We build rack disk arrays that run on two redundant power modules at the rear. We need a hot-swap power supply module that also carries fans for the array's own cooling.

1. **Output:** 460 W from 100 to 240 V mains, with up to 38 A at 12 V. One module must carry the whole load.
2. **Array cooling:** 6 l/s drawn from the array against 50 Pa. These fans must be changed without tools while the power stays on.
3. **Bay:** 128.6 mm wide up to 41 mm above its floor, 133 mm above that, and 84 mm high. At most 25 mm may stand out of the face in service.
4. **Power socket:** card edge, 1.6 mm, 2 x 32 ways at 2.54 mm, slot 83.82 mm long and centred 45.1 mm above the floor. The card's tip sits 270 mm behind the face. Two tapered 4 mm guide pins stand 104 mm apart, 50.8 mm up.
5. **Fan socket:** 2 x 5 ways at 3 mm, centred 16.2 mm up, up to 1 mm out of place.
6. **Mating:** 150 N over the last 6 mm, with 50 N at the hand. Each bay wall has a 2.5 mm catch pin, 46.9 mm up and 5 mm behind the face, reaching to 62.3 mm from the middle. One M3 screw locks the module.
7. **Cord:** standard C13. The module must not come out while it is plugged in.
8. **Fan unit:** holds against a 100 N pull and releases with 15 N a finger.
9. **Mass:** 3.5 kg at most.
10. **Environment:** 0 to 40 °C, IEC 62368-1, V-0 plastics, fingers kept off running fans.
11. **Volume and cost:** 20,000 a year, at 110 euros ex works.
12. **Maker:** an electronics assembler with test bays. Its suppliers cover machining, die casting, moulding, sheet metal, extrusion, wire, boards, finishing and catalogue parts.

# The design

## What the bay and the heat demand

The sockets put power above and the array's fans below. Three load cases matter:

- 150 N to mate the sockets, with 50 N allowed at the hand.
- 100 N pulling on the fan unit.
- The full 460 W from one module. At an estimated 84% efficiency it loses 460/0.84 − 460 = 88 W. At 15 K rise that needs 88/(1.2 × 1005 × 15) = 4.9 l/s.

## Two levels, one of which slides out

A two-level bracket holds a closed supply case above and a cooling tray below. The tray leaves alone, so the supply keeps running.

| Choice | Taken | Alternative | Why it loses |
|---|---|---|---|
| Array air | two flat 97 mm blowers | 40 mm axial fans | Vents and array need about 89 Pa at 6 l/s, where each axial gives 2.4 l/s. Three are needed, and 42.2 supply + 40 fan + 3.2 floors = 85.4 mm exceeds 84 |
| Supply air | two 40 mm fans | one | One leaves 44 Pa for the path at 5 l/s, two leave 87 Pa, and one failure would end the airflow |
| Drawing in | cam handle | straight push | 150 N at the hand |
| Structure | separate case in a bracket | one box with a shelf | The supply could be closed and tested only in the full-size box |
| Sheet | 1 mm steel | 1.5 mm steel | The four large sheets cover about 0.23 m², so 0.5 mm more adds 0.9 kg and gives 4.1 kg |
| Metal | zinc-plated steel | 1.5 mm aluminium | Lighter, but about twice the metal cost, and the mass target is already met. The price aim decides |

Fan figures assume a straight line between free flow and closed pressure.

## Fitting the supply's face

Two fans take 80 mm, the inlet's flange 24 mm and the switch 9.4 mm: 113.4 of the case's 119.2 mm. The inlet therefore lies on its side. The fans blow out of the face and pull air along two finned heat sinks.

The board stands on 5 mm standoffs. The heads of the heat-sink screws come within 1.6 mm of the case's floor, so the 0.25 mm polycarbonate film is needed. The card tongue is 83.6 mm wide with 2 mm lead-ins. A hole and a slot in the rear wall take the guide pins.

## Seven millimetres of draw from one handle

Each handle arm has a notch whose flanks run parallel to lines from the pivot, half a pin beside them. The catch pin passes 6.5 mm below the pivot, and raising the handle moves it from 3.5 mm behind to 3.5 mm ahead. The module travels 7 mm.

The grip is 38 mm from the pivot. The worst cam arm, at the ends of the draw, is 6.5/cos²28.3° = 8.4 mm. The hand force is 150 × 8.4/38 = 33 N before friction.

At the full 50 N, each pin sees up to 50 × 38/6.5/2 = 146 N. The arm is weakest between notch and pivot hole, where 2 mm of metal remains. The bending stress there is 146 × 9.8 × 7.5/265 = 40 MPa, and direct pull adds 9 MPa. Doubled at the notch's 1 mm corners, that is 98 MPa against a yield of at least 140 MPa, so 2 mm DC01 is enough.

The raised handle rests on a threaded standoff, where the M3 screw locks it. Its bar passes above the C13 plug. Swung down, it meets the plug within about 15°, while ejection starts only after 33° of free play.

## Holding the tray, and letting it go

Two sprung bolts stand behind the bracket's folded front edge. Each overlaps 1.0 mm of the inner leaf and 0.4 mm of the outer wall, over 8 mm of height. At 50 N a bolt the bearing pressure is 50/(8 × 1.4) = 4.5 MPa there, and 50/(1 × 4.8) = 10 MPa where the grille's side backs the bolt.

A bolt clears after 2.4 mm of its 3.5 mm travel. The 1.8 N/mm spring gives 4 N latched and 10.3 N fully squeezed.

A dimple under the supply passes a notch in the tray's rear wall and stops an inverted tray. The tray's plug floats 1.7 mm each way.

## Two blowers in one 36 mm tray

The blowers lie one behind the other and take air from above. The front one discharges on the left. The rear one blows past it on the right, under a roof. That passage narrows to 19 x 25 mm. A divider behind the grille keeps the streams apart.

The roof belongs to the duct, whose sheet also covers both inlets with 5.8 mm hexagonal holes. An open 62 mm inlet would let a finger touch the wheel while it runs down in a drawn tray. A fingertip of 4 mm radius enters a hole by 1.8 mm at most, and the blades run 3.8 mm below the sheet's top. Each inlet passes 3 l/s through 17 cm² of holes at 1.7 m/s, which costs about 2 Pa. The sheet also takes 1 mm of the 11.1 mm above the casings, which costs about 3 Pa more.

## Materials and processes

At 20,000 a year the sheet pieces justify progressive dies.

| Pieces | Material | Process | What it asks of the shape |
|---|---|---|---|
| Bracket, case, lid, duct | DC01, 1 mm, zinc | progressive stamping | one thickness, clinched threads |
| Tray, grille, divider | DC01, 1 mm | stamping, spot welding, then zinc | flat laps |
| Handle | DC01, 2 mm, black paint | stamping, tumbling | hemmed grip, room for paint at the pivot |
| Pivot rivets | C10C, zinc | cold heading, staking | steps without undercuts |
| Fan guards | 1.3 mm steel wire, nickel | bending, resistance welding | wires touch where they cross |
| Finger strip | 301 spring steel, 0.15 mm | stamping | fingers preset higher than they sit |
| Latch knobs and bolts | PC-ABS V-0 | moulding | draft, cored sections |
| Latch springs | spring steel | coiling | seats at both ends |
| Heat sinks | 6063-T6 | extrusion, sawing, tapping | constant section |
| Films | PC V-0, 0.25 mm | die cutting | flat outlines |
| Thermal pads | silicone, 0.3 mm | die cutting | a rim beyond each device |
| Three boards | FR-4 | etching, soldering | small boards upright on headers |

Fans, blowers, inlet, switch, lamps, plug, semiconductors, magnetics, clinch parts and screws are bought.

## Order of assembly

1. Weld grille and divider to the tray, then plate. Press in the clinch parts.
2. Mount the power devices on their sinks, and solder the board.
3. Lay the film in the case and screw the board down, centred by its jig. Then fit earth lead, fans, guards, inlet and switch. Close the lid and test.
4. Rivet the handle to the bracket. Slide the supply in from the rear and screw it fast.
5. Fit latches, lamps, plug, blowers, duct and finger strip to the tray.
6. Push the tray in until both bolts click.

## Check against the brief

| Need | Verdict |
|---|---|
| 460 W from one module, 38 A at 12 V | to be tested |
| 6 l/s against 50 Pa | to be tested: the rear blower needs about 130 Pa and has 184 Pa |
| Fan change without tools, power on | not shown: the tray leaves alone by hand, but its plug may miss its socket (see below) |
| Bay | met: 128.0 of 128.6 mm low down, 131.8 of 133 over the rivet heads, 82.5 of 84 high, 22 of 25 in front with the handle raised (31 while it swings) |
| Power socket and guide pins | met in nominal sizes: tongue 83.6 mm, tip at 270 mm, guides 104 mm apart. The tongue has 0.11 mm a side in its slot, but guide and screw holes let it stray 0.2 mm, so a jig must centre the board on the guide holes before it is screwed down |
| Fan socket 1 mm out | to be tested: the tray and the module can each sit 0.3 mm to one side, and 1 + 0.3 + 0.3 = 1.6 mm, which the plug's float of 1.7 mm covers. But the plug hangs 1.7 mm low, 2.7 mm under a socket that is 1 mm high, and its guide pins taper by only 1.3 mm: whether the socket's mouth catches the rest has to be tested, 0.4 mm for a socket in its place and 1.4 mm for the high one |
| Draw over 6 mm | met: 7 mm, less 0.4 mm of play at the pivots; with the catch pin 0.5 mm high only 6.1 mm remain, so the buyer must confirm the pin's tolerance |
| 50 N at the hand | to be tested: 33 N plus friction |
| M3 lock | met |
| C13 cord blocks removal | met |
| Tray holds 100 N | to be tested, because the spot welds are in the path |
| Release at 15 N | to be tested: 10.3 N spring force plus friction |
| 3.5 kg | met: 3.17 kg, which leaves 0.33 kg for small board parts that aren't in the model |
| 0 to 40 °C, IEC 62368-1 | to be tested |
| V-0 plastics, guarded fans | met for the moulded parts, films and guards; to be confirmed for bought parts. Between the guards' rings a fingertip gets 0.5 mm past the face, and the axial blades run 7 mm behind it. The duct guards the blowers' inlets if the tray is drawn out while the wheels run down, and the air test must be run with the duct on |
| 110 euros | not costed: suppliers' prices have to be added up before release; served by plated steel, stamping, snap-in parts and catalogue fans |

These weak spots stay open:

- Neither level has non-return flaps, so a stopped fan lets air leak back. The buyer has to say whether the array must stay cool then; if so, flaps must be added.
- With one supply fan out at high altitude, a thermostat may stop the unit, and its partner takes the load. We need the highest site from the buyer.
- The 19 mm passage handicaps the rear blower.
- The divider's middle vane ends 4.7 mm short of the front blower's mouth, so some air can cross there. If the air test falls short, this vane must grow, and a narrower front blower must widen the passage, because the present one leaves only 1 mm on its other side.

To the buyer: whether the fan unit's plug catches its socket is not yet tested, neither for a socket in its place nor for one that sits 1 mm high. That test holds up the release, because a fan unit may fail to plug in. If the mouth catches too little, springs must centre the plug, and taper and mouth together must catch 1.6 mm.

design.py (build123d, millimetres) builds the pieces and their assembly, and ends with product, the parts list, where each made piece names the folder of its shop programs. Its other words: bodies: what moves as one, the first standing still; joins: how the copies of a body hold; joints: a tree, each at 0 in the pose drawn; after: joints that move first; holds_by: the pair that keeps a setting, or hand, or load; stops: copies that meet at the end of a range; springs: their two ends; cables: drawn only; order: each copy with the way it comes from, and how far; show: about six seconds of the product at work; comes_out: pulls right out; part_of: the larger machine; yearly: how many are made in a year; spec: the ratings, loads, sizes and flows of such a product; aside: pushed off its place meanwhile; tools: tool points with their payload. Part 1 of 2:

FILE: design.py
"""460 W hot-swap power supply in a two-level bracket, over a cooling module that slides out."""
from functools import cache
from math import atan, cos, radians, sin, sqrt, tan

from build123d import *


# Sheet steel
T, R = 1, 0.5                                   # thickness, inner bend radius
BEND, FIT = R + T, 0.2                          # FIT: a side, between folded channels that nest
LENGTH = 260
HEM_LEG = 3.5
CSK_D, M3_CLEAR, CLINCH_D = 4.8, 3.4, 4.2
VENT, VENT_PITCH, REAR_VENTS_Z = 5, 6.2, 24     # square vents at the inner end

# Supply: heights from the underside of its case
CASE_Z, CASE_W, CASE_H = 39.3, 119.2, 41.2
LID_W, SKIRT_Z = CASE_W + 2 * (T + FIT), 5
LID_SCREWS = [(x, y) for x in (-50.7, 50.7) for y in (6, LENGTH - 6)]
SIDE_SCREW_YS, SIDE_SCREW_Z = (45, 215), 13
TAB_X, TAB_L, LID_NUT_H, SIDE_NUT_H = 45, 12, 4, 3      # lid tabs, and the clinch standoffs that take the case screws
FAN, FAN_DEPTH, FAN_PITCH = 40, 28, 32
FAN_XS, FAN_Z, OCTAGON = (-16, 24), T + FAN / 2, 38
FAN_HOLES = [(a * FAN_PITCH / 2, b * FAN_PITCH / 2) for a in (-1, 1) for b in (-1, 1)]
WIRE, EYE_R, RING_RS = 1.3, 3, (7.8, 15.2)      # finger guard
INLET_AT, INLET_BODY = (-48.2, 20), (19.6, 27.2)
INLET_PINS = {"live": (-2, 7), "neutral": (-2, -7), "earth": (2, 0)}    # IEC 60320 C14, on its side; with earth up, live is at the left
INLET_TAIL = 23
SWITCH_AT, SWITCH_BODY, SWITCH_TAIL, ROCK = (51.6, 15.5), (7, 18.6), 21, 24
STATUS_AT, NUT_AT, NUT_H = (51.6, 29.7), (55, 36.1), 4         # height of the retention standoff
EARTH_AT, EARTH_L, LUG_T, LUG_TURN = (-41.5, 22), 8, 0.8, 135   # M4 clinch stud
CLIP_YS, CLIP_Z, TRAY_CLIP_Z, CLIP_OUT = (75, 200), 36.5, 31.3, 3.2     # cable clips on the side walls
GUIDE_X, GUIDE_Z, GUIDE_D = 52, 11.5, 4.2       # the backplane's two tapered 4 mm pins enter here before the card edge mates
KEY_Y, KEY_D, KEY_H = 50, 4, 3                  # a dimple under the case stops a tray that is upside down

# Main board and its large parts
BOARD_Z, BOARD_T, BOARD_W, BOARD_YS = 5, 1.6, 112, (36, 257)
TONGUE_W, TONGUE_Y, LEAD_IN = 83.6, 270, 2      # for a card-edge socket of 2 x 32 ways at 2.54, whose slot is 83.82 long
BOARD_SCREWS = [(x, y) for x in (-52, 52) for y in (41, 133, 243)]
FILM_W, FILM_T, LID_FILM_YS = CASE_W - 2 * BEND - 1, 0.25, (30, 246)
PAD_W, PAD_T, PAD_RIM = 19, 0.3, 2.6            # a pad stands out above and below its device by the creepage distance
SINK_X, SINK_H, SINK_BASE, FIN_T, FINS = -5, 32, 5, 1.2, 7
SINKS = {"primary": (44, 166), "secondary": (186, 238)}
# The long fins reach over the filter choke, the relay and a step-down module; the primary sink's wing reaches over its devices
FIN_LS, WING_L = {"primary": [14] * 3 + [15.5, 17.5, 20, 26], "secondary": [13] * 3 + [26] * 4}, 12
FOOT_X, FOOT_W, FOOT_IN = -7.5, 7, 7            # screws under a sink: from its face, the boss's width, from its ends
FIN_PITCH = (SINK_H - FIN_T) / FINS
DEVICE_Z = FIN_T / 2 + 4.5 * FIN_PITCH          # the screws end between two fins, and the leads' shoulders over the board
BRIDGE_Y, MOSFET_YS, BOOST_Y, RECTIFIER_YS, THERMOSTAT_YS = 59, (95.5, 134.5, 154), 115, (207.5, 227), (80, 191.5)
TO247_YS = (*MOSFET_YS, BOOST_Y, *RECTIFIER_YS)
TO247, GBJ, TO220 = (15.9, 14.8, 6.2, 1.2), (30, 11, 9, 1), (10.2, 13, 2.8, 0.8)    # width, below and above the screw, lead
LEAD_X, LEAD_PITCH, LEAD_SHOULDER, LEAD_PLAY = 3, 5.45, 4.5, 0.3
TO247_LEADS, BRIDGE_LEADS, THERMOSTAT_LEADS = (-LEAD_PITCH, 0, LEAD_PITCH), (-12.5, -2.5, 5, 12.5), (-2.54, 2.54)
FILTER_AT, BOOST_AT, BULK_AT, TRANSFORMER_AT, CHOKE_AT = (-41, 92), (19, 56), (36, 111), (24, 180), (18, 222)
CHOKE_PINS = (3.2, ((-5, 5), (5, -5)))          # hole, places
TRANSFORMER_PINS = (2, [(x, -15.24) for x in (-13.97, -3.81)] + [(x, 15.24) for x in (-13.97, -8.89, 8.89, 13.97)])    # PQ32
BUCKS_AT, BUCK_PINS = ((-32.5, 239), (-42.5, 239)), (1.8, [(0, y) for y in (-12, -6, 0, 6, 12)])
MAINS_AT, FUSE_AT, SWITCH_PLUG, MAINS_PITCH = (-37, 43), (-41.5, 53.4), (40.5, 44), 7.92
FAN_PLUGS, LAMP_PLUG = ((-51, 231), (49.5, 226)), (49.5, 233.5)

# Two small boards stand on pin headers, with their parts to the left; sizes from the pin row
CONTROL_AT, CONTROL_XS, CONTROL_PINS = (47, 68), (-22, 22), range(-4, 4)
STANDBY_AT, STANDBY_XS, STANDBY_PINS = (-42, 180), (-43, 41), (13, 8, 7, *range(-4, -14, -1))
CARD_H, PIN_PITCH, PIN_Y, HEADER = 32, 2.54, 4, 2.5
FLYBACK_AT = (0, 22.8)

# Bracket
BRACKET_W, STEP_Z, WALL_Z = 128, 42.3, 80.4
UPPER_W = LID_W + 2 * (T + FIT)
LOW_WALL_Y, LOW_WALL_Z = 124, 60                # height of the rear wall
RUNNER_X, TRAY_Z = 59.5, 2.2
RIB_Y, RIB_L, RIB_W, RIB_H = 140, 190, 3, 3.2   # guide ribs

# Handle: sizes from its pivot
PIVOT_Y, PIVOT_Z = 8.5, 53.4
HANDLE_T, HANDLE_R, ARM_X = 2, 1, UPPER_W / 2 + 0.1
BAR_Z, BAR_FRONT = 29.1, -25
BAR_REAR = T - NUT_H - PIVOT_Y - HANDLE_R - HANDLE_T     # its flange lies on the retention standoff
GRIP_W, GRIP_SLOPE, GRIP_L, EDGE_L, GRIP_RELIEF = 66, 55, 4.7, 3.1, 2.5
STIFF_X, STIFF_H = 10, 5                        # lips under the bar's rear edge
LOBE_R, KNEE_Z, SWING = 8.5, 5.8, 90            # both arms land on the bracket's hems
# The cam notch takes a pin on the bay's wall, CAM_PIN_Z under the pivot. With the handle down the pin passes under the rear
# flank and stops on the front one, 1.1 inside the lobe's rim; raising the handle draws the module in by DRAW
CAM_PIN_D, CAM_PIN_Z, DRAW, NOTCH_ROOT = 2.5, 6.5, 7, 4.2
# Rivet; a wave washer is squeezed nearly flat between its head and the arm
TAIL_D, TAIL_CSK, SHOULDER_D, SHOULDER_L, HEAD_D, HEAD_H = 3, 4.2, 4, HANDLE_T + 0.7, 8, 1.2

# Cooling module: heights from the underside of its tray
TRAY_W, TRAY_H, TRAY_L = 119, 36.1, LENGTH - 1.5
GRILLE_W, HOOD_L, LAP_Y = TRAY_W + 2 * T, 33, 14
LIP_Y, LIP_W, LIP_H, EAR_R, LIP_HEM_W = -16, 88, 10.5, 8.5, 57
HEX, HEX_PITCH, HEX_ROWS, HEX_Z, HEX_RISE = 5.8, 7.5, (12, 9, 10, 11), 27.1, 6.5
LAMP_X, LAMP_Z = 50.8, 27.9
VANE_XS, VANE_H, SIDE_VANE_L = (-40.5, 36.5), 30.5, 10      # height and length
BLOWER_H, EARS, EAR_Z = 25, ((-41, 38), (37, -31)), 6
BLOWERS = (((-5.5, 79), 0), ((3, 197.5), 42))               # axis and turn
DUCT_Z, DUCT_END, DUCT_SCREWS = T + BLOWER_H, 180, ((53, 60), (53, 168), (-34, 140))
BAFFLE_X, TONGUE_AT, DUCT_TONGUE = 44.5, (51, DUCT_END + 1), 6
PLUG_Z, PLUG_BODY, PLUG_FLANGE, FLOAT = 14, (20, 10), 3, 1.7
PLUG_EAR_X, BUSH_D, BUSH_H = 16.3, 5, 4
FINGER_T, FINGER_XS, FINGER_Y = 0.15, (-36, -12, 12, 36), 17

# Latch: x from the middle of the grille, heights from its own middle
LATCH_Z, LATCH_TRAVEL, PLATE_H = 16.8, 3.5, 9.5
SEAT_X, SLOT_END, SLOT_H = 42.8, 57.4, 7
BOLT_YS, BOLT_H, CATCH_Y, BOLT_TIP, RAMP = (1.2, 10), 10, HEM_LEG + 0.7, 63.4, 30
LEG_XS, LEG_T, BARB, SNAP_ROOM = (52.2, 56.6), 1.2, 0.5, 0.25       # the barbs click in SNAP_ROOM behind the bolt
SPRING_Y, SPRING_D, SPRING_WIRE, SPRING_L, PEG_D, PEG_H = 4.2, 4.6, 0.5, 8, 3, 0.6

CUT, KEEP = Mode.SUBTRACT, Mode.INTERSECT
UP = (Align.CENTER, Align.CENTER, Align.MIN)
DOWN = (Align.CENTER, Align.CENTER, Align.MAX)
SIDES = (-1, 1)


def block(xs, ys, zs, mode=Mode.ADD):
    """A box between two x, two y and two z."""
    with Locations((min(xs), min(ys), min(zs))):
        Box(*(abs(b - a) for a, b in (xs, ys, zs)), align=Align.MIN, mode=mode)


def span(size, middle=0):
    return middle - size / 2, middle + size / 2


def across(y):
    """The x, z plane at depth y, looking out of the face."""
    return Plane.XZ.offset(-y)


def flank(side, x, y, z):
    """A place on the left (-1) or right (1) wall, with z pointing outward."""
    return Location((side * x, y, z), (0, side * 90, 0))


def bent(plane, points, t=T, r=R):
    """The section of a sheet whose middle line runs through points."""
    with BuildSketch(plane) as section:
        with BuildLine():
            FilletPolyline(points, radius=r + t / 2)
        trace(line_width=t)
    return section.sketch


def hem(plane, start, heading, turn, leg=HEM_LEG, t=T):
    """The section of a hem that folds left (180) or right (-180) from start; inner radius t / 2."""
    way = Vector(cos(radians(heading)), sin(radians(heading)))
    with BuildSketch(plane) as section:
        with BuildLine():
            fold = JernArc(start, way, t, turn)
            Line(fold @ 1, fold @ 1 - way * leg)
        trace(line_width=t)
    return section.sketch


def countersinks(places, hole=M3_CLEAR, rim=CSK_D):
    with Locations(places):
        CounterSinkHole(hole / 2, rim / 2, T, 90)


def vents(y, middles, columns, rows):
    with BuildSketch(across(y)) as grid:
        with Locations(middles), GridLocations(VENT_PITCH, VENT_PITCH, columns, rows):
            RectangleRounded(VENT, VENT, 0.5)
    return grid.sketch


def side_screws(x, z):
    return [flank(side, x, y, z) for side in SIDES for y in SIDE_SCREW_YS]


LID_NUTS, SIDE_NUTS = [Pos(x, y, CASE_H) for x, y in LID_SCREWS], side_screws(CASE_W / 2, SIDE_SCREW_Z)
LID_SINKS = [Pos(x, y, CASE_H + T) for x, y in LID_SCREWS]
BRACKET_SINKS = side_screws(UPPER_W / 2, CASE_Z + SIDE_SCREW_Z)
RIVET_SINKS = [flank(side, UPPER_W / 2 - T, PIVOT_Y, PIVOT_Z) * Rot(X=180) for side in SIDES]
KEY = Location((0, KEY_Y, 0), (180, 0, 0))
PLUG_PLACE = Location((0, TRAY_L, PLUG_Z), (-90, 0, 0))
PLUG_EARS = [PLUG_PLACE * Pos(X=side * PLUG_EAR_X) for side in SIDES]
RIBS = [flank(side, BRACKET_W / 2 - T, RIB_Y, TRAY_Z + LATCH_Z) for side in SIDES]
PEGS = [flank(side, SEAT_X, SPRING_Y, LATCH_Z) for side in SIDES]
BLOWER_PLACES = [Location((x, y, T), (0, 0, turn)) for (x, y), turn in BLOWERS]
BLOWER_SCREWS = [tuple((place * Pos(ear)).position)[:2] for place in BLOWER_PLACES for ear in EARS]
CLIP_WALLS = {"frame": (CASE_W / 2 - T, CASE_Z + CLIP_Z), "tray": (TRAY_W / 2 - T, TRAY_Z + TRAY_CLIP_Z)}
CARD_PLACE = Plane((HEADER / 2 + BOARD_T, 0, 0), x_dir=(0, -1, 0), z_dir=(-1, 0, 0)).location
SINK_SCREWS = [(SINK_X + FOOT_X, y) for y0, y1 in SINKS.values() for y in (y0 + FOOT_IN, y1 - FOOT_IN)]


def make_case():
    w, m = CASE_W / 2, T / 2
    with BuildPart() as case:
        end = [(TAB_L, CASE_H - m), (m, CASE_H - m), (m, m)]
        extrude(bent(Plane.YZ, end + [(LENGTH - y, z) for y, z in end[::-1]]), w - BEND, both=True)
        block(span(2 * TAB_X), (0, LENGTH), (CASE_H - BEND, CASE_H), CUT)       # leaves four tabs, which tie the end walls to the lid
        with BuildSketch(across(T), across(LENGTH)):
            with Locations((0, CASE_H / 2)):
                RectangleRounded(CASE_W, CASE_H - 2 * BEND, 1)
            with Locations((0, CASE_H - BEND)):
                Rectangle(2 * (TAB_X - 1.2), 2 * BEND)
        extrude(amount=T)
        side = [(w - m, m), (w - m, CASE_H - T)]
        extrude(bent(across(LENGTH - BEND), [(-x, z) for x, z in side[::-1]] + side), LENGTH - 2 * BEND)
        with Locations(LID_NUTS + SIDE_NUTS):
            Hole(CLINCH_D / 2, T)
        for x in FAN_XS:                                # reliefs under the fans; the edge between is folded
            for side in SIDES:
                block(span(1.3, x + side * 16.4), (0, 3), (0, BEND), CUT)
        with BuildSketch(across(T)):
            with Locations([(x, FAN_Z) for x in FAN_XS]):
                RegularPolygon(OCTAGON / 2, 8, major_radius=False, rotation=22.5)
                with Locations(FAN_HOLES):
                    Circle(2.15)
            Rectangle(CASE_W, 2 * (BEND + 1.1), mode=CUT)       # keeps the octagons off the bend
            for at, body in ((INLET_AT, INLET_BODY), (SWITCH_AT, SWITCH_BODY)):
                with Locations(at):
                    Rectangle(body[0] + 0.2, body[1] + 0.2)
            with Locations(STATUS_AT):
                Circle(2.25)
            with Locations(NUT_AT):
                Circle(CLINCH_D / 2)
        extrude(amount=T, mode=CUT)
        extrude(vents(LENGTH, (0, REAR_VENTS_Z), 18, 3), T, mode=CUT)
        extrude(vents(LENGTH, (0, REAR_VENTS_Z), 14, 5), T, mode=CUT)
        with BuildSketch(across(LENGTH)):
            with Locations((-GUIDE_X, GUIDE_Z)):
                Circle(GUIDE_D / 2)
            with Locations((GUIDE_X, GUIDE_Z)):
                SlotCenterToCenter(1, GUIDE_D)
        extrude(amount=T, mode=CUT)
        block(span(TONGUE_W + 2), (LENGTH - T, LENGTH), (BOARD_Z - 1, BOARD_Z + BOARD_T + 1.5), CUT)
        with Locations(BOARD_SCREWS):
            Hole(CLINCH_D / 2, T)
        with Locations(EARTH_AT):
            Hole(2, T)
        for shift, mode in ((0, Mode.ADD), (-T, CUT)):
            with Locations(KEY * Pos(Z=shift)):
                Cone(KEY_D / 2 + KEY_H, KEY_D / 2, KEY_H, align=UP, mode=mode)
    return case.part


def make_lid():
    x, z = (LID_W - T) / 2, CASE_H + T / 2
    with BuildPart() as lid:
        extrude(bent(across(LENGTH), [(-x, SKIRT_Z), (-x, z), (x, z), (x, SKIRT_Z)]), LENGTH)
        countersinks(LID_SINKS)
        with Locations(side_screws(LID_W / 2, SIDE_SCREW_Z)):
            Hole(M3_CLEAR / 2, T)
    return lid.part


def make_bracket():
    m, low, high = T / 2, (BRACKET_W - T) / 2, (UPPER_W - T) / 2
    hem_zs = (5.3, STEP_Z - 1)
    with BuildPart() as bracket:
        half = [(0, TRAY_Z - m), (RUNNER_X - 2, TRAY_Z - m), (RUNNER_X, m), (low, m),
                (low, STEP_Z), (high, STEP_Z + low - high), (high, WALL_Z)]
        extrude(bent(across(TRAY_L - R), half), TRAY_L - R)
        block((0, BRACKET_W), (LOW_WALL_Y, LENGTH), (LOW_WALL_Z, WALL_Z), CUT)
        extrude(hem(Plane.XY.offset(hem_zs[0]), (low, 0), -90, -180), hem_zs[1] - hem_zs[0])    # open hem
        block((RUNNER_X, BRACKET_W), (0, 2.5), (hem_zs[1], STEP_Z + 4), CUT)                    # lets the arm land on the hem
        stop = [(low, TRAY_L - 2), (low, TRAY_L + m), (low - 8, TRAY_L + m)]
        extrude(bent(Plane.XY.offset(6), stop), 30)
        block(span(T, low), (HEM_LEG, HEM_LEG + 6), span(BOLT_H, TRAY_Z + LATCH_Z), CUT)        # latch window
        for shift, mode in ((0, Mode.ADD), (T, CUT)):
            with BuildSketch(Plane(RIBS[1]).offset(shift)):
                RectangleRounded(RIB_W + 2 * RIB_H, RIB_L + 2 * RIB_H, RIB_H + 1)
            extrude(amount=-RIB_H, taper=45, mode=mode)
        mirror(about=Plane.YZ)
        countersinks(BRACKET_SINKS)
        countersinks(RIVET_SINKS, TAIL_D + 0.1, TAIL_CSK)
    return bracket.part


def make_handle():
    t, r = HANDLE_T, HANDLE_R
    z, face, end, screw_z = BAR_Z - t / 2, BAR_REAR + r + t, ARM_X - r - t, CASE_Z + NUT_AT[1] - PIVOT_Z
    corner, slope = Vector(BAR_FRONT - 1.2, z), Vector(-cos(radians(GRIP_SLOPE)), -sin(radians(GRIP_SLOPE)))
    flare = radians(SWING / 2) - atan(DRAW / 2 / CAM_PIN_Z)
    cheek = [(depth * tan(flare) + CAM_PIN_D / 2 / cos(flare), -depth) for depth in (NOTCH_ROOT, LOBE_R + 1)]

    def rear_flange(x, bottom):
        extrude(bent(Plane.YZ.offset(x), [(BAR_REAR - 1, z), (face - t / 2, z), (face - t / 2, bottom)], t, r), end - x)

    with BuildPart() as handle:
        extrude(bent(across(LOBE_R), [(0, z), (ARM_X + t / 2, z), (ARM_X + t / 2, -10)], t, r), LOBE_R - BAR_FRONT)
        with BuildSketch(Plane.YZ) as arm:
            Polygon((BAR_FRONT, BAR_Z), (BAR_FRONT, BAR_Z - 4), (-LOBE_R, KNEE_Z), (-LOBE_R, 0), (LOBE_R, 0), (LOBE_R, 4),
                    (BAR_REAR, BAR_Z - 3.2), (BAR_REAR, BAR_Z), align=None)
            Circle(LOBE_R)
            Polygon(*[(-y, z) for y, z in cheek], *cheek[::-1], align=None, rotation=-SWING / 2, mode=CUT)
            fillet(arm.vertices().filter_by(lambda v: v.Y < -1), t / 2)
            Circle(SHOULDER_D / 2 + 0.2, mode=CUT)
        extrude(amount=ARM_X + t, mode=KEEP)
        for length, x in ((EDGE_L, end), (GRIP_L, GRIP_W / 2)):
            extrude(bent(Plane.YZ, [(BAR_FRONT, z), corner, corner + slope * length], t, r), x)
        block((GRIP_W / 2, GRIP_W / 2 + GRIP_RELIEF), (2 * BAR_FRONT, BAR_FRONT + 1), (0, BAR_Z), CUT)
        extrude(hem(Plane.YZ, corner + slope * GRIP_L, 180 + GRIP_SLOPE, 180, 2 * t, t), GRIP_W / 2)    # open hem
        rear_flange(STIFF_X, BAR_Z - STIFF_H)
        mirror(about=Plane.YZ)
        rear_flange(NUT_AT[0] - 6, screw_z - 4.4)
        with BuildSketch(across(face)):
            with Locations((NUT_AT[0], screw_z - 0.3)):     # for the M3 retention screw, which goes in once the module is in its bay
                SlotOverall(4.6, 3.8, rotation=90)
        extrude(amount=t, mode=CUT)
    return handle.part


@cache
def make_pivot(staked=True):
    """Shoulder rivet; z = 0 on the outside of the bracket's wall."""
    tail, flare, top = TAIL_D / 2, (TAIL_CSK - TAIL_D) / 2, SHOULDER_L + HEAD_H
    spare = flare**2 * (tail + flare / 3) / tail**2     # the length that is staked into the countersink
    end = [(0, -T), (tail + flare, -T), (tail, flare - T)] if staked else [(0, -T - spare), (tail, -T - spare)]
    with BuildPart() as pivot:
        with BuildSketch(Plane.XZ) as profile:
            Polygon(*end, (tail, 0), (SHOULDER_D / 2, 0), (SHOULDER_D / 2, SHOULDER_L), (HEAD_D / 2, SHOULDER_L),
                    (HEAD_D / 2, top), (0, top), align=None)
            fillet(profile.vertices().group_by(Axis.X)[-1], 0.3)
        revolve()
    return pivot.part


def guard_leg_path():
    """A V with an eye at each end; it rises from the eyes to pass over the rings."""
    c, low, high = FAN_PITCH / 2, WIRE / 2, 1.5 * WIRE
    k = c - EYE_R
    with BuildLine() as path:
        half = [(-k, -c, low), (-k, -c + 1.2, low), (-k, -k, high)]
        FilletPolyline(*half, (0, 0, high), *[(x, -y, z) for x, y, z in half[::-1]], radius=[1.5, 1.5, 2.5, 1.5, 1.5])
        for s in SIDES:
            ThreePointArc((-k, s * c, low), (-c - EYE_R, s * c, low), (-c, s * k, low))
            Line((-c, s * k, low), (-c + 1, s * k, low))
    return path.wire()


@cache
def make_guard_leg():
    path = guard_leg_path()
    with BuildPart() as leg:
        with BuildSketch(Plane(path @ 0, z_dir=path % 0)):
            Circle(WIRE / 2)
        sweep(path=path)
    return leg.part


@cache
def make_guard_ring(radius):
    with BuildPart() as ring:
        Torus(radius, WIRE / 2)
    return ring.part

def make_tray():
    w, m, root = TRAY_W / 2, T / 2, LIP_Y + BEND
    with BuildPart() as tray:
        ends = [(LIP_Y + m, LIP_H - BEND), (LIP_Y + m, m), (TRAY_L - m, m), (TRAY_L - m, TRAY_H)]
        extrude(bent(Plane.YZ, ends), w - BEND)
        block((LIP_W / 2, w), (LIP_Y, 0), (0, LIP_H), CUT)
        block((LIP_HEM_W / 2, w), (LIP_Y, root), (BEND + 2, LIP_H), CUT)
        with BuildSketch():
            Polygon((0, root), (LIP_W / 2, root), (w, 0), (w, LAP_Y - 2), (0, LAP_Y - 2), align=None)
        extrude(amount=T)
        with BuildSketch(across(LIP_Y + T)):            # an ear at each end of the pull lip
            with Locations((LIP_W / 2 - EAR_R, BEND + 2)):
                Circle(EAR_R)
                Rectangle(2 * EAR_R, EAR_R, align=(Align.CENTER, Align.MAX), mode=CUT)
            with Locations((LIP_HEM_W / 2, LIP_H - BEND - 0.5)):
                Rectangle(1.3, EAR_R, align=Align.MIN, mode=CUT)
        extrude(amount=T)
        extrude(hem(Plane.YZ, (LIP_Y + m, LIP_H - BEND), 90, -180), LIP_HEM_W / 2)
        extrude(bent(across(TRAY_L - BEND), [(0, m), (w - m, m), (w - m, TRAY_H)]), TRAY_L - BEND - LAP_Y)
        block((0, w), (0, HOOD_L + 1), (TRAY_H - 2, TRAY_H), CUT)
        extrude(vents(TRAY_L, (38.6, 19), 6, 5), T, mode=CUT)
        extrude(vents(TRAY_L, (13.8, 28.3), 2, 2), T, mode=CUT)
        mirror(about=Plane.YZ)
        block(span(KEY_D + 2 * KEY_H + 4), (TRAY_L - T, TRAY_L), (TRAY_H - KEY_H - 1, TRAY_H), CUT)     # passes the case's dimple
        block(span(PLUG_BODY[0] + 2 * FLOAT), (TRAY_L - T, TRAY_L), span(PLUG_BODY[1] + 2 * FLOAT, PLUG_Z), CUT)
        with Locations(PLUG_EARS):
            Hole(CLINCH_D / 2, T)
        block(span(DUCT_TONGUE + 1, TONGUE_AT[0]), span(T + 0.6, TONGUE_AT[1]), (0, T), CUT)
        with Locations(*BLOWER_SCREWS, *DUCT_SCREWS):
            Cylinder(CLINCH_D / 2, T, align=UP, mode=CUT)
    return tray.part


def make_grille():
    w, m, foot = GRILLE_W / 2, T / 2, T + BEND
    with BuildPart() as grille:
        hood = [(m, foot), (m, TRAY_H - m), (HOOD_L - m, TRAY_H - m), (HOOD_L - m, DUCT_Z + T + 0.3)]
        extrude(bent(Plane.YZ, hood), w - BEND)
        block((52, w), (HOOD_L - BEND, HOOD_L), (0, TRAY_H), CUT)       # the lamps' leads pass here
        extrude(bent(Plane.XY.offset(foot), [(0, m), (w - m, m), (w - m, HOOD_L - 3)]), TRAY_H - BEND - foot)
        extrude(bent(Plane.YZ, [(m, foot + 1), (m, T + m), (-2, T + m)]), 56)
        with BuildSketch(Plane.XY.offset(T)):           # the apron is welded on the tray's lip
            Polygon((0, LIP_Y + 3.2), (LIP_W / 2 - 0.5, LIP_Y + 3.2), (56, -2), (0, -2), align=None)
        extrude(amount=T)
        seat_root, seat_h = SEAT_X - BEND, span(SLOT_H - 2, LATCH_Z)
        block((seat_root, SLOT_END), (0, T), span(SLOT_H, LATCH_Z), CUT)
        seat = [(seat_root - 1, m), (SEAT_X - m, m), (SEAT_X - m, SPRING_Y + 2.5)]
        extrude(bent(Plane.XY.offset(seat_h[0]), seat), seat_h[1] - seat_h[0])
        for shift, mode in ((0, Mode.ADD), (-T, CUT)):  # half-sheared peg for the spring
            with Locations(PEGS[1] * Pos(Z=shift)):
                Cylinder(PEG_D / 2, PEG_H, align=UP, mode=mode)
        block((w - T, w), (BEND, BOLT_YS[1] + 0.3), span(BOLT_H + 0.6, LATCH_Z), CUT)       # the window backs the bolt's nose
        for side in SIDES:
            block((w - BEND, w), (0, BEND), span(1.1, LATCH_Z + side * (BOLT_H - 0.5) / 2), CUT)
        with Locations(Location((LAMP_X, 0, LAMP_Z), (90, 0, 0))):
            Hole(3.25, T)
        mirror(about=Plane.YZ)
        with BuildSketch(across(T)):
            for row, count in enumerate(HEX_ROWS):
                with Locations((0, HEX_Z - row * HEX_RISE)), GridLocations(HEX_PITCH, 0, count, 1):
                    RegularPolygon(HEX / 2, 6, major_radius=False, rotation=90)
        extrude(amount=T, mode=CUT)
    return grille.part


def make_divider():
    """Three vanes behind the grille: the middle one parts the two blowers' air, the short ones shield the latches."""
    m, (left, right), front, bridge = T / 2, VANE_XS, 2, HOOD_L - 3
    with BuildPart() as divider:
        extrude(bent(across(front), [(left, VANE_H), (left, m), (right, m), (right, VANE_H)]), -SIDE_VANE_L)
        block((left + T, right - T), (front, HOOD_L), (0, T))
        block((-1, VANE_H + 0.5), (front, bridge), (0, T), CUT)
        extrude(bent(across(bridge - 1.2), [(-3, m), (0, m), (0, VANE_H)]), bridge - 1.2 - front)
    return divider.part


def make_duct():
    """Roofs the way from the rear blower's mouth to the grille, and keeps fingers out of both blowers' inlets."""
    m, wall, front = T / 2, TRAY_W / 2 - T - 0.3, HOOD_L + 0.5
    with BuildPart() as duct:
        with BuildSketch() as roof:
            Polygon((-1, front), (wall, front), (wall, DUCT_END), (41, DUCT_END), (41, 212), (18, 234), (-12, 234),
                    (-42, 205), (-42, 41), (-1, 41), align=None)
            fillet(roof.vertices().filter_by(lambda v: v.X < 42), 2)
            with Locations(*DUCT_SCREWS):
                Circle(M3_CLEAR / 2, mode=CUT)
            with Locations(*[at for at, _ in BLOWERS]):     # a hexagon of holes over each inlet
                for row in range(-4, 5):
                    with Locations((0, row * HEX_RISE)), GridLocations(HEX_PITCH, 0, 9 - abs(row), 1):
                        RegularPolygon(HEX / 2, 6, major_radius=False, rotation=90, mode=CUT)
        extrude(amount=T)
        baffle = [(DUCT_END - 1, m), (TONGUE_AT[1], m), (TONGUE_AT[1], 0.5 - BLOWER_H)]
        extrude(bent(Plane.YZ.offset(BAFFLE_X), baffle), wall - BAFFLE_X)
        block(span(DUCT_TONGUE, TONGUE_AT[0]), span(T, TONGUE_AT[1]), (0.2 - DUCT_Z, 1 - BLOWER_H))     # stands in the tray's floor
    return duct.part


def make_finger_strip():
    """Four spring fingers that earth the cooling module on the underside of the supply"""
    m, gap = FINGER_T / 2, CASE_Z - TRAY_Z - TRAY_H
    with BuildPart() as strip:
        block(span(88), (2, 8), (0, FINGER_T))
        for x in FINGER_XS:
            finger = [(3, m), (0, m), (-10, gap - m + 0.01), (-13, gap / 2)]
            extrude(bent(Plane.YZ.offset(x), finger, FINGER_T, 1), 4, both=True)
    return strip.part


@cache
def make_knob():
    """The slider that shows on the grille; its two legs snap into the bolt."""
    (leg0, leg1), y0, y1 = LEG_XS, BOLT_YS[0], BOLT_YS[1] + SNAP_ROOM
    with BuildPart() as knob:
        with BuildSketch():
            Polygon((41, -0.1), (41, -1.6), (50.3, -1.6), (50.3, -7.3), (55.8, -7.3), (55.8, -6.4), (53.6, -1.6),
                    (59.5, -1.6), (59.5, -0.1), align=None)
            with Locations((53.05, -7.3)), GridLocations(0.9, 0, 5, 1):
                Rectangle(0.4, 0.4, rotation=45, mode=CUT)
            Polygon((51.4, -6), (54.4, -6), (52.6, -2.2), (51.4, -2.2), align=None, mode=CUT)
        extrude(amount=PLATE_H / 2, taper=0.6)
        with BuildSketch():
            with Locations((SEAT_X + LATCH_TRAVEL, -0.5)):
                Rectangle(SLOT_END - SEAT_X - LATCH_TRAVEL, y0 + 0.5, align=Align.MIN)
            for x, s in ((leg0, -1), (leg1, 1)):
                Polygon((x, 0), (x, y1), (x + s * BARB, y1), (x + s * BARB, y1 + 0.4), (x - s * 0.4, y1 + 2),
                        (x - s * LEG_T, y1 + 2), (x - s * LEG_T, 0), align=None)
        extrude(amount=SLOT_H / 2 - 0.2, taper=0.6)
        mirror(about=Plane.XY)
    return knob.part


def spring_trough():
    with BuildPart() as trough:
        with BuildSketch(across(0)):
            with Locations((SEAT_X, 0)):
                Rectangle(SPRING_L + 0.1, SLOT_H - 1.4, align=(Align.MIN, Align.CENTER))
        extrude(amount=-SPRING_Y - 2.8, taper=1)
    return trough.part


@cache
def make_bolt():
    """Slides behind the grille; its nose has a ramp at the back and a square catch in front"""
    (y0, y1), heel, shoulder = BOLT_YS, SEAT_X + LATCH_TRAVEL, GRILLE_W / 2 - T - 0.3
    land = CATCH_Y + 0.8
    with BuildPart() as bolt:
        with BuildSketch(across(CATCH_Y)) as body:
            with Locations((heel, 0)):
                Rectangle(shoulder - heel, BOLT_H, align=(Align.MIN, Align.CENTER))
        extrude(amount=CATCH_Y - y0, taper=1)
        with BuildSketch(across(CATCH_Y)):
            add(body.sketch_local)
            with Locations((heel, 0)):
                Rectangle(BOLT_TIP - heel, BOLT_H - 2, align=(Align.MIN, Align.CENTER))
        extrude(amount=CATCH_Y - y1, taper=1)
        with BuildSketch():
            Polygon((BOLT_TIP, land), (BOLT_TIP, y1), (BOLT_TIP - (y1 - land) * tan(radians(RAMP)), y1), align=None)
        extrude(amount=BOLT_H, both=True, mode=CUT)
        with BuildSketch(across(y1)):                   # cores the nose out
            with Locations((LEG_XS[1] + 1.6, 0)):
                Rectangle(BOLT_TIP - LEG_XS[1], 3, align=(Align.MIN, Align.CENTER))
        extrude(amount=y1 - CATCH_Y - 2, taper=1, mode=CUT)
        add(spring_trough(), mode=CUT)
        with BuildSketch(across(CATCH_Y)):              # the slot for the knob's legs
            with Locations((sum(LEG_XS) / 2, 0)):
                Rectangle(LEG_XS[1] - LEG_XS[0], SLOT_H - 0.3)
        extrude(amount=y1 - CATCH_Y, both=True, taper=-0.7, mode=CUT)
    return bolt.part


def make_board():
    (y0, y1), tongue = BOARD_YS, TONGUE_W / 2
    thick_leads = [([CHOKE_AT], CHOKE_PINS), ([TRANSFORMER_AT], TRANSFORMER_PINS), (BUCKS_AT, BUCK_PINS), ([BULK_AT], (2, ((0, -5), (0, 5)))),
                   *[([(SINK_X + LEAD_X, y) for y in ys], (package[3] + LEAD_PLAY, [(0, y) for y in leads])) for ys, package, leads in
                     (((*MOSFET_YS, *RECTIFIER_YS), TO247, TO247_LEADS), ([BOOST_Y], TO247, TO247_LEADS[::2]),
                      ([BRIDGE_Y], GBJ, BRIDGE_LEADS), (THERMOSTAT_YS, TO220, THERMOSTAT_LEADS))]]
    with BuildPart() as board:
        with BuildSketch() as outline:
            half = [(BOARD_W / 2, y0), (BOARD_W / 2, y1), (tongue, y1), (tongue, TONGUE_Y - LEAD_IN), (tongue - LEAD_IN, TONGUE_Y)]
            Polygon(*half, *[(-x, y) for x, y in half[::-1]], align=None)
            fillet(outline.vertices(), 1)
            with Locations(*BOARD_SCREWS, *SINK_SCREWS):
                Circle(1.6, mode=CUT)
            for places, (hole, pins) in thick_leads:
                with Locations(places), Locations(pins):
                    Circle(hole / 2, mode=CUT)
            with Locations(FUSE_AT):                    # the fuse holder's peg
                Circle(1.35, mode=CUT)
        extrude(amount=BOARD_T)
    return board.part


def make_card(xs):
    """A small upright board; it stands on its edge at y = 0."""
    with BuildPart() as card:
        with BuildSketch(), Locations((xs[0], 0)):
            RectangleRounded(xs[1] - xs[0], CARD_H, 1, align=Align.MIN)
        extrude(amount=BOARD_T)
    return card.part


def make_insulator():
    y0, y1 = BOARD_YS
    with BuildPart() as film:
        with BuildSketch():
            with Locations((0, (y0 + y1) / 2)):
                RectangleRounded(FILM_W, y1 - y0 + 2, 1)
            for x, y in BOARD_SCREWS:
                with Locations((x * 1.08, y)):
                    SlotCenterToCenter(abs(x) * 0.16, CLINCH_D + 0.6, mode=CUT)
        extrude(amount=FILM_T)
    return film.part


def make_lid_film():
    y0, y1 = LID_FILM_YS
    with BuildPart() as film:
        with BuildSketch(), Locations((0, (y0 + y1) / 2)):
            RectangleRounded(FILM_W, y1 - y0, 1)
        extrude(amount=FILM_T)
    return film.part


def sink_section(name):
    """The extrusion, with the devices' face at x = 0; it stands on a foot that is set back from their leads."""
    heel = FOOT_X - FOOT_W / 2
    with BuildSketch() as section:
        Polygon((0, SINK_H), (-SINK_BASE, SINK_H), (-SINK_BASE, FIN_PITCH), (heel, FIN_PITCH), (heel, 0), (-3, 0), (0, 3), align=None)
        for k, length in enumerate(FIN_LS[name], 1):
            with Locations((-SINK_BASE - length, k * FIN_PITCH)):
                Rectangle(length + 1, FIN_T, align=Align.MIN)
        if name == "primary":
            with Locations((-1, SINK_H - FIN_T)):
                Rectangle(WING_L + 1, FIN_T, align=Align.MIN)
        fillet(section.vertices(), 0.5)
    return section.sketch


def sink_holes(name):
    """Where a sink is tapped M3, from its front end: for the devices, and under its foot."""
    y0, y1 = SINKS[name]
    return [y - y0 for y in (BRIDGE_Y, *TO247_YS, *THERMOSTAT_YS) if y0 < y < y1], (FOOT_IN, y1 - y0 - FOOT_IN)


def make_sink(name):
    (y0, y1), (devices, feet) = SINKS[name], sink_holes(name)
    with BuildPart() as sink:
        with BuildSketch(across(0)):
            add(sink_section(name))
        extrude(amount=y0 - y1)
        with Locations([flank(1, 0, y, DEVICE_Z) for y in devices]):
            Hole(1.5, SINK_BASE + 0.5)
        with Locations([(FOOT_X, y) for y in feet]):
            Hole(1.5, FIN_PITCH + FIN_T + 0.5)
    return sink.part


@cache
def make_pad():
    """For a TO-247; x points toward its leads."""
    _, below, above, _ = TO247
    with BuildPart() as pad:
        with BuildSketch():
            with Locations(((below - above) / 2, 0)):
                RectangleRounded(below + above + 2 * PAD_RIM, PAD_W, 1)
            Circle(1.6, mode=CUT)
        extrude(amount=PAD_T)
    return pad.part


# Bought parts: outlines and mounting faces only

@cache
def make_ring(outer, bore, height):
    with BuildPart() as ring:
        Cylinder(outer / 2, height, align=UP)
        Hole(bore / 2)
    return ring.part


def cross_recess(top, size):
    with Locations((0, 0, top)):
        for turn in (0, 90):
            Wedge(size, size / 2, size / 4, size / 3, 0, size * 2 / 3, size / 4, rotation=(-90, turn, 0),
                  align=(Align.CENTER, Align.MIN, Align.CENTER), mode=CUT)


def make_stud():
    with BuildPart() as stud:
        Cylinder(2, EARTH_L, align=UP)
    return stud.part


def make_nut():
    with BuildPart() as nut:
        with BuildSketch():
            RegularPolygon(3.5, 6, major_radius=False)
            Circle(2, mode=CUT)
        extrude(amount=3.2)
    return nut.part


@cache
def make_clinch_nut():
    with BuildPart() as nut:
        Cylinder(3.15, 1.5, align=UP)
        Cylinder(CLINCH_D / 2, 0.9, align=DOWN)
        Hole(1.5)
    return nut.part


@cache
def make_pan_screw(length, d=3, head=5.6, height=2.4):
    with BuildPart() as screw:
        Cylinder(head / 2, height, align=UP)
        fillet(screw.edges().sort_by(Axis.Z)[-1], 0.55 * height)
        Cylinder(d / 2, length, align=DOWN)
        cross_recess(height, d)
    return screw.part


@cache
def make_flat_screw(d, length, head, rim=0):
    """Countersunk, 90 degrees; z = 0 at the top of the cone."""
    with BuildPart() as screw:
        Cone(d / 2, head / 2, (head - d) / 2, align=DOWN)
        Cylinder(d / 2, length, align=DOWN)
        if rim:
            Cylinder(head / 2, rim, align=UP)
        cross_recess(rim, head * 0.55)
    return screw.part


@cache
def make_fan_frame():
    """z = 0 on the outlet side, which lies against the case."""
    with BuildPart() as frame:
        with BuildSketch():
            RectangleRounded(FAN, FAN, 3)
            Circle(FAN / 2 - 1, mode=CUT)
            with Locations(FAN_HOLES):
                Circle(1.6, mode=CUT)
        extrude(amount=-FAN_DEPTH)
        chamfer(frame.faces().sort_by(Axis.Z)[-1].outer_wire().edges(), 0.4)
        Cylinder(13, 3, align=DOWN)
        with PolarLocations(16, 3, start_angle=-90):
            Box(7, 2.6, 2, align=DOWN)
    return frame.part


@cache
def make_fan_rotor():
    with BuildPart() as rotor:
        with Locations((0, 0, -15)):
            with PolarLocations(15, 5):
                Box(10, 1, 22, rotation=(40, 0, 0))
            Cylinder(FAN / 2 - 1.6, 23, mode=KEEP)
            Cylinder(12, 23.6)
    return rotor.part


def scroll(inset):
    with BuildSketch() as outline:
        with BuildLine():
            left, mouth = -52 + inset, -45.5
            top = CenterArc((-3.5, 0), 48.5 - inset, 0, 180)
            tongue = CenterArc((2, 0), 43 - inset, 0, -86)
            Polyline(top @ 1, (left, mouth), ((tongue @ 1).X - inset, mouth), tongue @ 1)
        make_face()
    return outline.sketch


@cache
def make_blower_casing():
    with BuildPart() as casing:
        with BuildSketch():                             # the ears slip over the standoffs, which take the screws' force
            for x, y in EARS:
                SlotCenterPoint((0.9 * x, 0.9 * y), (x, y), 7.4)
            with Locations(EARS):
                Circle(2.25, mode=CUT)
        extrude(amount=EAR_Z - T)
        extrude(scroll(0), BLOWER_H, dir=(0, 0, 1))
        extrude(Pos(Z=1.5) * scroll(1.5), BLOWER_H - 3, dir=(0, 0, 1), mode=CUT)
        with Locations((0, 0, BLOWER_H)):
            Hole(31, 2)
    return casing.part


@cache
def make_blower_wheel():
    with BuildPart() as wheel:
        with Locations((0, 0, 1.7)):
            Cylinder(38, 1.5, align=UP)
            Cylinder(19, 17, align=UP)
            with PolarLocations(34, 24):
                Box(7, 1, 20.5, rotation=(0, 0, 25), align=UP)
    return wheel.part


def snap_in(size, depth):
    """The body of a panel part behind z = 0, with a barb above and below that catches behind the sheet."""
    w, h = size
    Box(w, h, depth, align=DOWN)
    with Locations([Location((0, s * h / 2, -T), (90 - 90 * s, 90 * s - 90, 0)) for s in SIDES]):
        Wedge(w / 2, 0.6, 3, 0, 2.6, w / 2, 3, align=(Align.CENTER, Align.MIN, Align.MAX))


def make_inlet():
    with BuildPart() as inlet:
        with BuildSketch():
            RectangleRounded(24, 30.5, 1)
        extrude(amount=2.5)
        snap_in(INLET_BODY, 17.5)
        with BuildSketch(Plane.XY.offset(2.5)) as recess:
            Rectangle(16.3, 24.25)
            chamfer(recess.vertices().group_by(Axis.X)[-1], 4)
            fillet(recess.vertices(), 2)
        extrude(amount=-18, mode=CUT)
        with Locations(list(INLET_PINS.values())):
            Box(4, 2, INLET_TAIL, align=DOWN, mode=CUT)
    return inlet.part


@cache
def make_inlet_pin(length):
    with BuildPart() as pin:
        block(span(4), span(2), (-INLET_TAIL, length - 15.5))
        chamfer(pin.faces().sort_by(Axis.Z)[-1].edges(), 0.5)
    return pin.part


def make_switch():
    with BuildPart() as switch:
        with BuildSketch():
            RectangleRounded(9.4, 20.3, 0.6)
        extrude(amount=2)
        snap_in(SWITCH_BODY, 15)
        with BuildSketch(Plane.XY.offset(2)):
            SlotOverall(16.6, 5.6, rotation=90)
        extrude(amount=-8, mode=CUT)
        with GridLocations(0, 10, 1, 2), Locations((0, 0, -15)):
            Box(4.8, 0.8, SWITCH_TAIL - 15, align=DOWN)
    return switch.part


def make_rocker():
    """Level about its pivot at the origin."""
    with BuildPart() as rocker:
        with BuildSketch(Plane.XY.offset(-2)):
            SlotOverall(15.6, 5.2, rotation=90)
        extrude(amount=7)
        Cylinder(7.9, 6, rotation=(0, 90, 0), mode=KEEP)
        with Locations((0, 0, 23)):
            Cylinder(20, 6, rotation=(0, 90, 0), mode=CUT)
    return rocker.part


@cache
def make_bezel(lamp, rim):
    """Snap-in holder for a lamp of 3 or 5 mm."""
    tube = lamp / 2 + 0.7
    with BuildPart() as bezel:
        with BuildSketch(Plane.XZ):
            Polygon((lamp / 2, 1.2), (rim / 2 - 0.5, 1.2), (rim / 2, 0.6), (rim / 2, 0), (tube, 0), (tube, -T),
                    (tube + 0.4, -T), (tube, 1 - lamp), (lamp / 2, 1 - lamp), align=None)
        revolve()
    return bezel.part


@cache
def make_led(d, height):
    with BuildPart() as led:
        Cylinder(d / 2, height - d / 2, align=UP)
        with Locations((0, 0, height - d / 2)):
            Sphere(d / 2, 0, 90, align=UP)
        Cylinder(d / 2 + 0.4, 1, align=UP)
        with GridLocations(2.5, 0, 2, 1):
            Box(0.5, 0.5, 4, align=DOWN)
    return led.part


def make_tray_plug():
    """Blind-mate plug, 2 x 5 ways at 3 mm, which floats on two bushes; z = 0 on the outside of the tray's rear wall."""
    with BuildPart() as plug:
        with BuildSketch():
            SlotCenterToCenter(2 * PLUG_EAR_X - 2, PLUG_BODY[1] + 4)
            with GridLocations(2 * PLUG_EAR_X, 0, 2, 1):
                Circle(BUSH_D / 2 + FLOAT, mode=CUT)
        extrude(amount=PLUG_FLANGE)
        Box(*PLUG_BODY, 5, align=DOWN)
        with GridLocations(3, 3, 5, 2):
            Box(2.5, 2.5, 10, align=UP)
        with Locations([(side * 9.2, 4) for side in SIDES]):    # guide pins
            Cylinder(1.6, 12, align=UP)
            with Locations((0, 0, 12)):
                Cone(1.6, 0.3, 2.5, align=UP)
    return plug.part


@cache
def make_plug_bush():
    with BuildPart() as bush:
        Cylinder(BUSH_D / 2, BUSH_H, align=UP)
        with Locations((0, 0, BUSH_H)):
            Cylinder(4.7, BUSH_H - PLUG_FLANGE - 0.2, align=DOWN)
        Hole(1.6)
    return bush.part

def make_lug():
    with BuildPart() as lug:
        Cylinder(4, LUG_T, align=UP)
        block((0, 10), span(3), (0, LUG_T))
        block((6, 10), span(3), (0, 3))
        Hole(2.15)
    return lug.part

@cache
def make_clip():
    """Adhesive cable clip; z = 0 on the wall."""
    with BuildPart() as clip:
        Box(8, 12, 1, align=DOWN)
        Box(7.2, 5, CLIP_OUT + 3, align=DOWN)
        block(span(5.6), span(5), span(4.4, -CLIP_OUT), CUT)
        block(span(0.8), span(5), (-CLIP_OUT - 3, -CLIP_OUT), CUT)
    return clip.part


@cache
def make_device(package, leads, pad=0, tab=5):
    """A power semiconductor or a thermostat that stands against a sink; the origin is on the sink's face, at the screw."""
    width, below, above, lead_w = package
    with BuildPart() as device:
        block((pad, pad + tab), span(width), (-below, above))
        block((pad, pad + 5), span(width), (-below, -4))
        with Locations([(LEAD_X, y, -below) for y in leads]):
            Box(0.6, 2 * lead_w, LEAD_SHOULDER, align=DOWN)
            Box(0.6, lead_w, DEVICE_Z - below + BOARD_T + 1, align=DOWN)
        with Locations(flank(1, pad + tab, 0, 0)):
            Hole(1.8)
    return device.part


@cache
def make_choke(outer, width):
    """A wound toroid that stands on its carrier, with its axis along x."""
    with BuildPart() as choke:
        with Locations((0, 0, outer / 2 + 1)):
            Cylinder(outer / 2, width, rotation=(0, 90, 0))
            Cylinder(outer / 6, width, rotation=(0, 90, 0), mode=CUT)
        fillet(choke.edges().filter_by(GeomType.CIRCLE), 3.5)
        Box(width, outer * 0.75, 2, align=UP)
    return choke.part


def make_transformer(base, core, winding):
    """A ferrite core and its taped winding, on a bobbin with a row of pins at each end."""
    with BuildPart() as transformer:
        Box(*base, 3, align=UP)
        with Locations((0, 0, 3 + max(core[2], winding[2]) / 2)):
            Box(*core)
            Box(*winding)
    return transformer.part


def make_header(pins):
    """Right-angle pin header, as it lies on its card."""
    z = BOARD_T + HEADER / 2
    with BuildPart() as header:
        block(((min(pins) - 0.5) * PIN_PITCH, (max(pins) + 0.5) * PIN_PITCH), (0, HEADER), span(HEADER, z))
        for n in pins:
            block(span(0.64, n * PIN_PITCH), (0, PIN_Y), span(0.64, z))
            block(span(0.64, n * PIN_PITCH), span(0.64, PIN_Y), (BOARD_T, z + 0.32))
    return header.part


def make_bulk_capacitor():
    with BuildPart() as can:
        Cylinder(17.5, 30, align=UP)
        fillet(can.edges().filter_by(GeomType.CIRCLE), 1)
    return can.part


if __name__ == "__main__":
    supply, tray, pivot = Pos(Z=CASE_Z), Pos(Z=TRAY_Z), Pos(0, PIVOT_Y, PIVOT_Z)
    board = supply * Pos(Z=BOARD_Z + BOARD_T)           # its upper face

    def on_face(frame, x, z):
        return frame * Location((x, 0, z), (90, 0, 0))

    fans = [on_face(supply, x, FAN_Z) for x in FAN_XS]
    inlet, switch, status = (on_face(supply, *at) for at in (INLET_AT, SWITCH_AT, STATUS_AT))
    lamps = [on_face(tray, side * LAMP_X, LAMP_Z) for side in SIDES]
    latches = [tray * Location((0, 0, LATCH_Z), (0, turn, 0)) for turn in (180, 0)]
    arms = [flank(side, UPPER_W / 2, PIVOT_Y, PIVOT_Z) for side in SIDES]
    earth = supply * Pos(*EARTH_AT, T)
    control, standby = (board * Pos(at) * CARD_PLACE for at in (CONTROL_AT, STANDBY_AT))
    fan_screw_seat = WIRE / 2 + 2.9 - EYE_R + WIRE / sqrt(2)
    ring_seat = Location((0, 0, WIRE / 2), (0, 0, 45))  # a ring's ends meet under a leg
    to247 = make_device(TO247, TO247_LEADS, PAD_T)

    def on_sink(y, x=0):
        return board * Pos(SINK_X + x, y, DEVICE_Z)

    device_seats = [on_sink(y, 5 + PAD_T * (y != BRIDGE_Y)) * Rot(Y=90) for y in (BRIDGE_Y, *TO247_YS)]
    thermostat_seats = [on_sink(y, 1.3) * Rot(Y=90) for y in THERMOSTAT_YS]
    blower_seats = [tray * Pos(*at, EAR_Z) for at in BLOWER_SCREWS]

    assembly = Compound(children=[
        Location() * make_bracket(),  # Bracket-1
        supply * make_case(),  # Case-1
        *[supply * at * Rot(X=180) * make_ring(CLINCH_D, 3, LID_NUT_H) for at in LID_NUTS],  # Lid standoff
        *[supply * at * Rot(X=180) * make_ring(CLINCH_D, 3, SIDE_NUT_H) for at in SIDE_NUTS],  # Side standoff
        supply * make_lid(),  # Lid-1
        supply * Pos(Z=CASE_H - FILM_T) * make_lid_film(),  # Lid film-1
        *[at * make_flat_screw(3, 5, CSK_D) for at in [supply * s for s in LID_SINKS] + BRACKET_SINKS],  # Case screw
        pivot * make_handle(),  # Handle-1
        *[at * make_pivot() for at in arms],  # Pivot rivet
        *[at * Pos(Z=SHOULDER_L - 0.55) * make_ring(9, 4.3, 0.5) for at in arms],  # Wave washer
        on_face(supply, *NUT_AT) * Pos(Z=-T) * make_ring(CLINCH_D, 3, NUT_H),  # Retention standoff-1
        *[at * Pos(Z=-T) * make_fan_frame() for at in fans],  # Fan frame
        *[at * Pos(Z=-T) * make_fan_rotor() for at in fans],  # Fan rotor
        *[at * Rot(Z=turn) * make_guard_leg() for at in fans for turn in (0, 180)],  # Guard leg
        *[at * ring_seat * make_guard_ring(RING_RS[0]) for at in fans],  # Guard inner ring
        *[at * ring_seat * make_guard_ring(RING_RS[1]) for at in fans],  # Guard outer ring
        *[at * Pos(*hole, fan_screw_seat) * make_flat_screw(4, 11, 5.8, 0.5) for at in fans for hole in FAN_HOLES],  # Fan screw
        inlet * make_inlet(),  # Inlet-1
        *[inlet * Pos(INLET_PINS[pole]) * make_inlet_pin(12) for pole in ("live", "neutral")],  # Inlet pin
        inlet * Pos(INLET_PINS["earth"]) * make_inlet_pin(15),  # Inlet earth pin-1
        switch * make_switch(),  # Switch-1
        switch * Rot(X=ROCK / 2) * make_rocker(),  # Rocker-1
        status * make_bezel(3, 5.6),  # Status bezel-1
        status * Pos(Z=-3) * make_led(3, 5.2),  # Status LED-1
        supply * Pos(EARTH_AT) * make_stud(),  # Earth stud-1
        *[earth * Pos(Z=z) * make_ring(8, 4.3, 0.5) for z in (0, 0.5 + LUG_T)],  # Toothed washer
        earth * Pos(Z=0.5) * Rot(Z=LUG_TURN) * make_lug(),  # Earth lug-1
        earth * Pos(Z=1 + LUG_T) * make_nut(),  # Earth nut-1
        *[supply * Pos(at) * make_ring(CLINCH_D, 3, BOARD_Z) for at in BOARD_SCREWS],  # Board standoff
        supply * Pos(Z=T) * make_insulator(),  # Insulator-1
        supply * Pos(Z=BOARD_Z) * make_board(),  # Main board-1
        *[board * Pos(at) * make_pan_screw(6) for at in BOARD_SCREWS],  # Board screw
        board * Pos(SINK_X, SINKS["primary"][0]) * make_sink("primary"),  # Primary heat sink-1
        board * Pos(SINK_X, SINKS["secondary"][0]) * make_sink("secondary"),  # Secondary heat sink-1
        *[board * Pos(*at, -BOARD_T) * Rot(X=180) * make_pan_screw(6) for at in SINK_SCREWS],  # Sink screw
        *[on_sink(y) * Rot(Y=90) * make_pad() for y in TO247_YS],  # Thermal pad
        on_sink(BRIDGE_Y) * make_device(GBJ, BRIDGE_LEADS),  # Bridge rectifier-1
        *[on_sink(y) * to247 for y in MOSFET_YS],  # MOSFET
        on_sink(BOOST_Y) * make_device(TO247, TO247_LEADS[::2], PAD_T),  # Boost diode-1
        *[on_sink(y) * to247 for y in RECTIFIER_YS],  # Output rectifier
        *[on_sink(y) * make_device(TO220, THERMOSTAT_LEADS, tab=1.3) for y in THERMOSTAT_YS],  # Thermostat
        *[at * make_ring(7, 3.2, 0.5) for at in device_seats + thermostat_seats + blower_seats],  # Spring washer
        *[at * Pos(Z=0.5) * make_pan_screw(10) for at in device_seats],  # Device screw
        *[at * Pos(Z=0.5) * make_pan_screw(6) for at in thermostat_seats],  # Thermostat screw
        board * Pos(FILTER_AT) * Rot(Z=90) * make_choke(26, 16),  # Filter choke-1
        board * Pos(BOOST_AT) * make_choke(31, 17),  # Boost choke-1
        board * Pos(CHOKE_AT) * make_choke(31, 17),  # Output choke-1
        board * Pos(BULK_AT) * make_bulk_capacitor(),  # Bulk capacitor-1
        board * Pos(TRANSFORMER_AT) * make_transformer((32, 34), (32, 22, 25), (20, 27, 17)),  # Transformer-1
        control * make_card(CONTROL_XS),  # Control board-1
        control * make_header(CONTROL_PINS),  # Control header-1
        standby * make_card(STANDBY_XS),  # Standby board-1
        standby * make_header(STANDBY_PINS),  # Standby header-1
        standby * Pos(*FLYBACK_AT, BOARD_T) * Rot(Z=90) * make_transformer((16, 15), (16, 14.3, 4.8), (11, 10, 11)),  # Standby transformer-1
        tray * make_tray(),  # Tray-1
        tray * make_grille(),  # Grille-1
        tray * Pos(Z=T) * make_divider(),  # Divider-1
        tray * Pos(Z=DUCT_Z) * make_duct(),  # Duct-1
        tray * Pos(0, FINGER_Y, TRAY_H) * make_finger_strip(),  # Finger strip-1
        *[tray * at * make_blower_casing() for at in BLOWER_PLACES],  # Blower casing
        *[tray * at * make_blower_wheel() for at in BLOWER_PLACES],  # Blower wheel
        *[tray * Pos(at) * make_ring(CLINCH_D, 3, EAR_Z) for at in BLOWER_SCREWS],  # Blower standoff
        *[at * Pos(Z=0.5) * make_pan_screw(6) for at in blower_seats],  # Blower screw
        *[tray * Pos(at) * make_ring(CLINCH_D, 3, DUCT_Z) for at in DUCT_SCREWS],  # Duct standoff
        *[tray * Pos(*at, DUCT_Z + T) * make_pan_screw(6) for at in DUCT_SCREWS],  # Duct screw
        tray * PLUG_PLACE * make_tray_plug(),  # Tray plug-1
        *[tray * at * make_plug_bush() for at in PLUG_EARS],  # Plug bush
        *[tray * at * Pos(Z=BUSH_H) * make_pan_screw(8) for at in PLUG_EARS],  # Plug screw
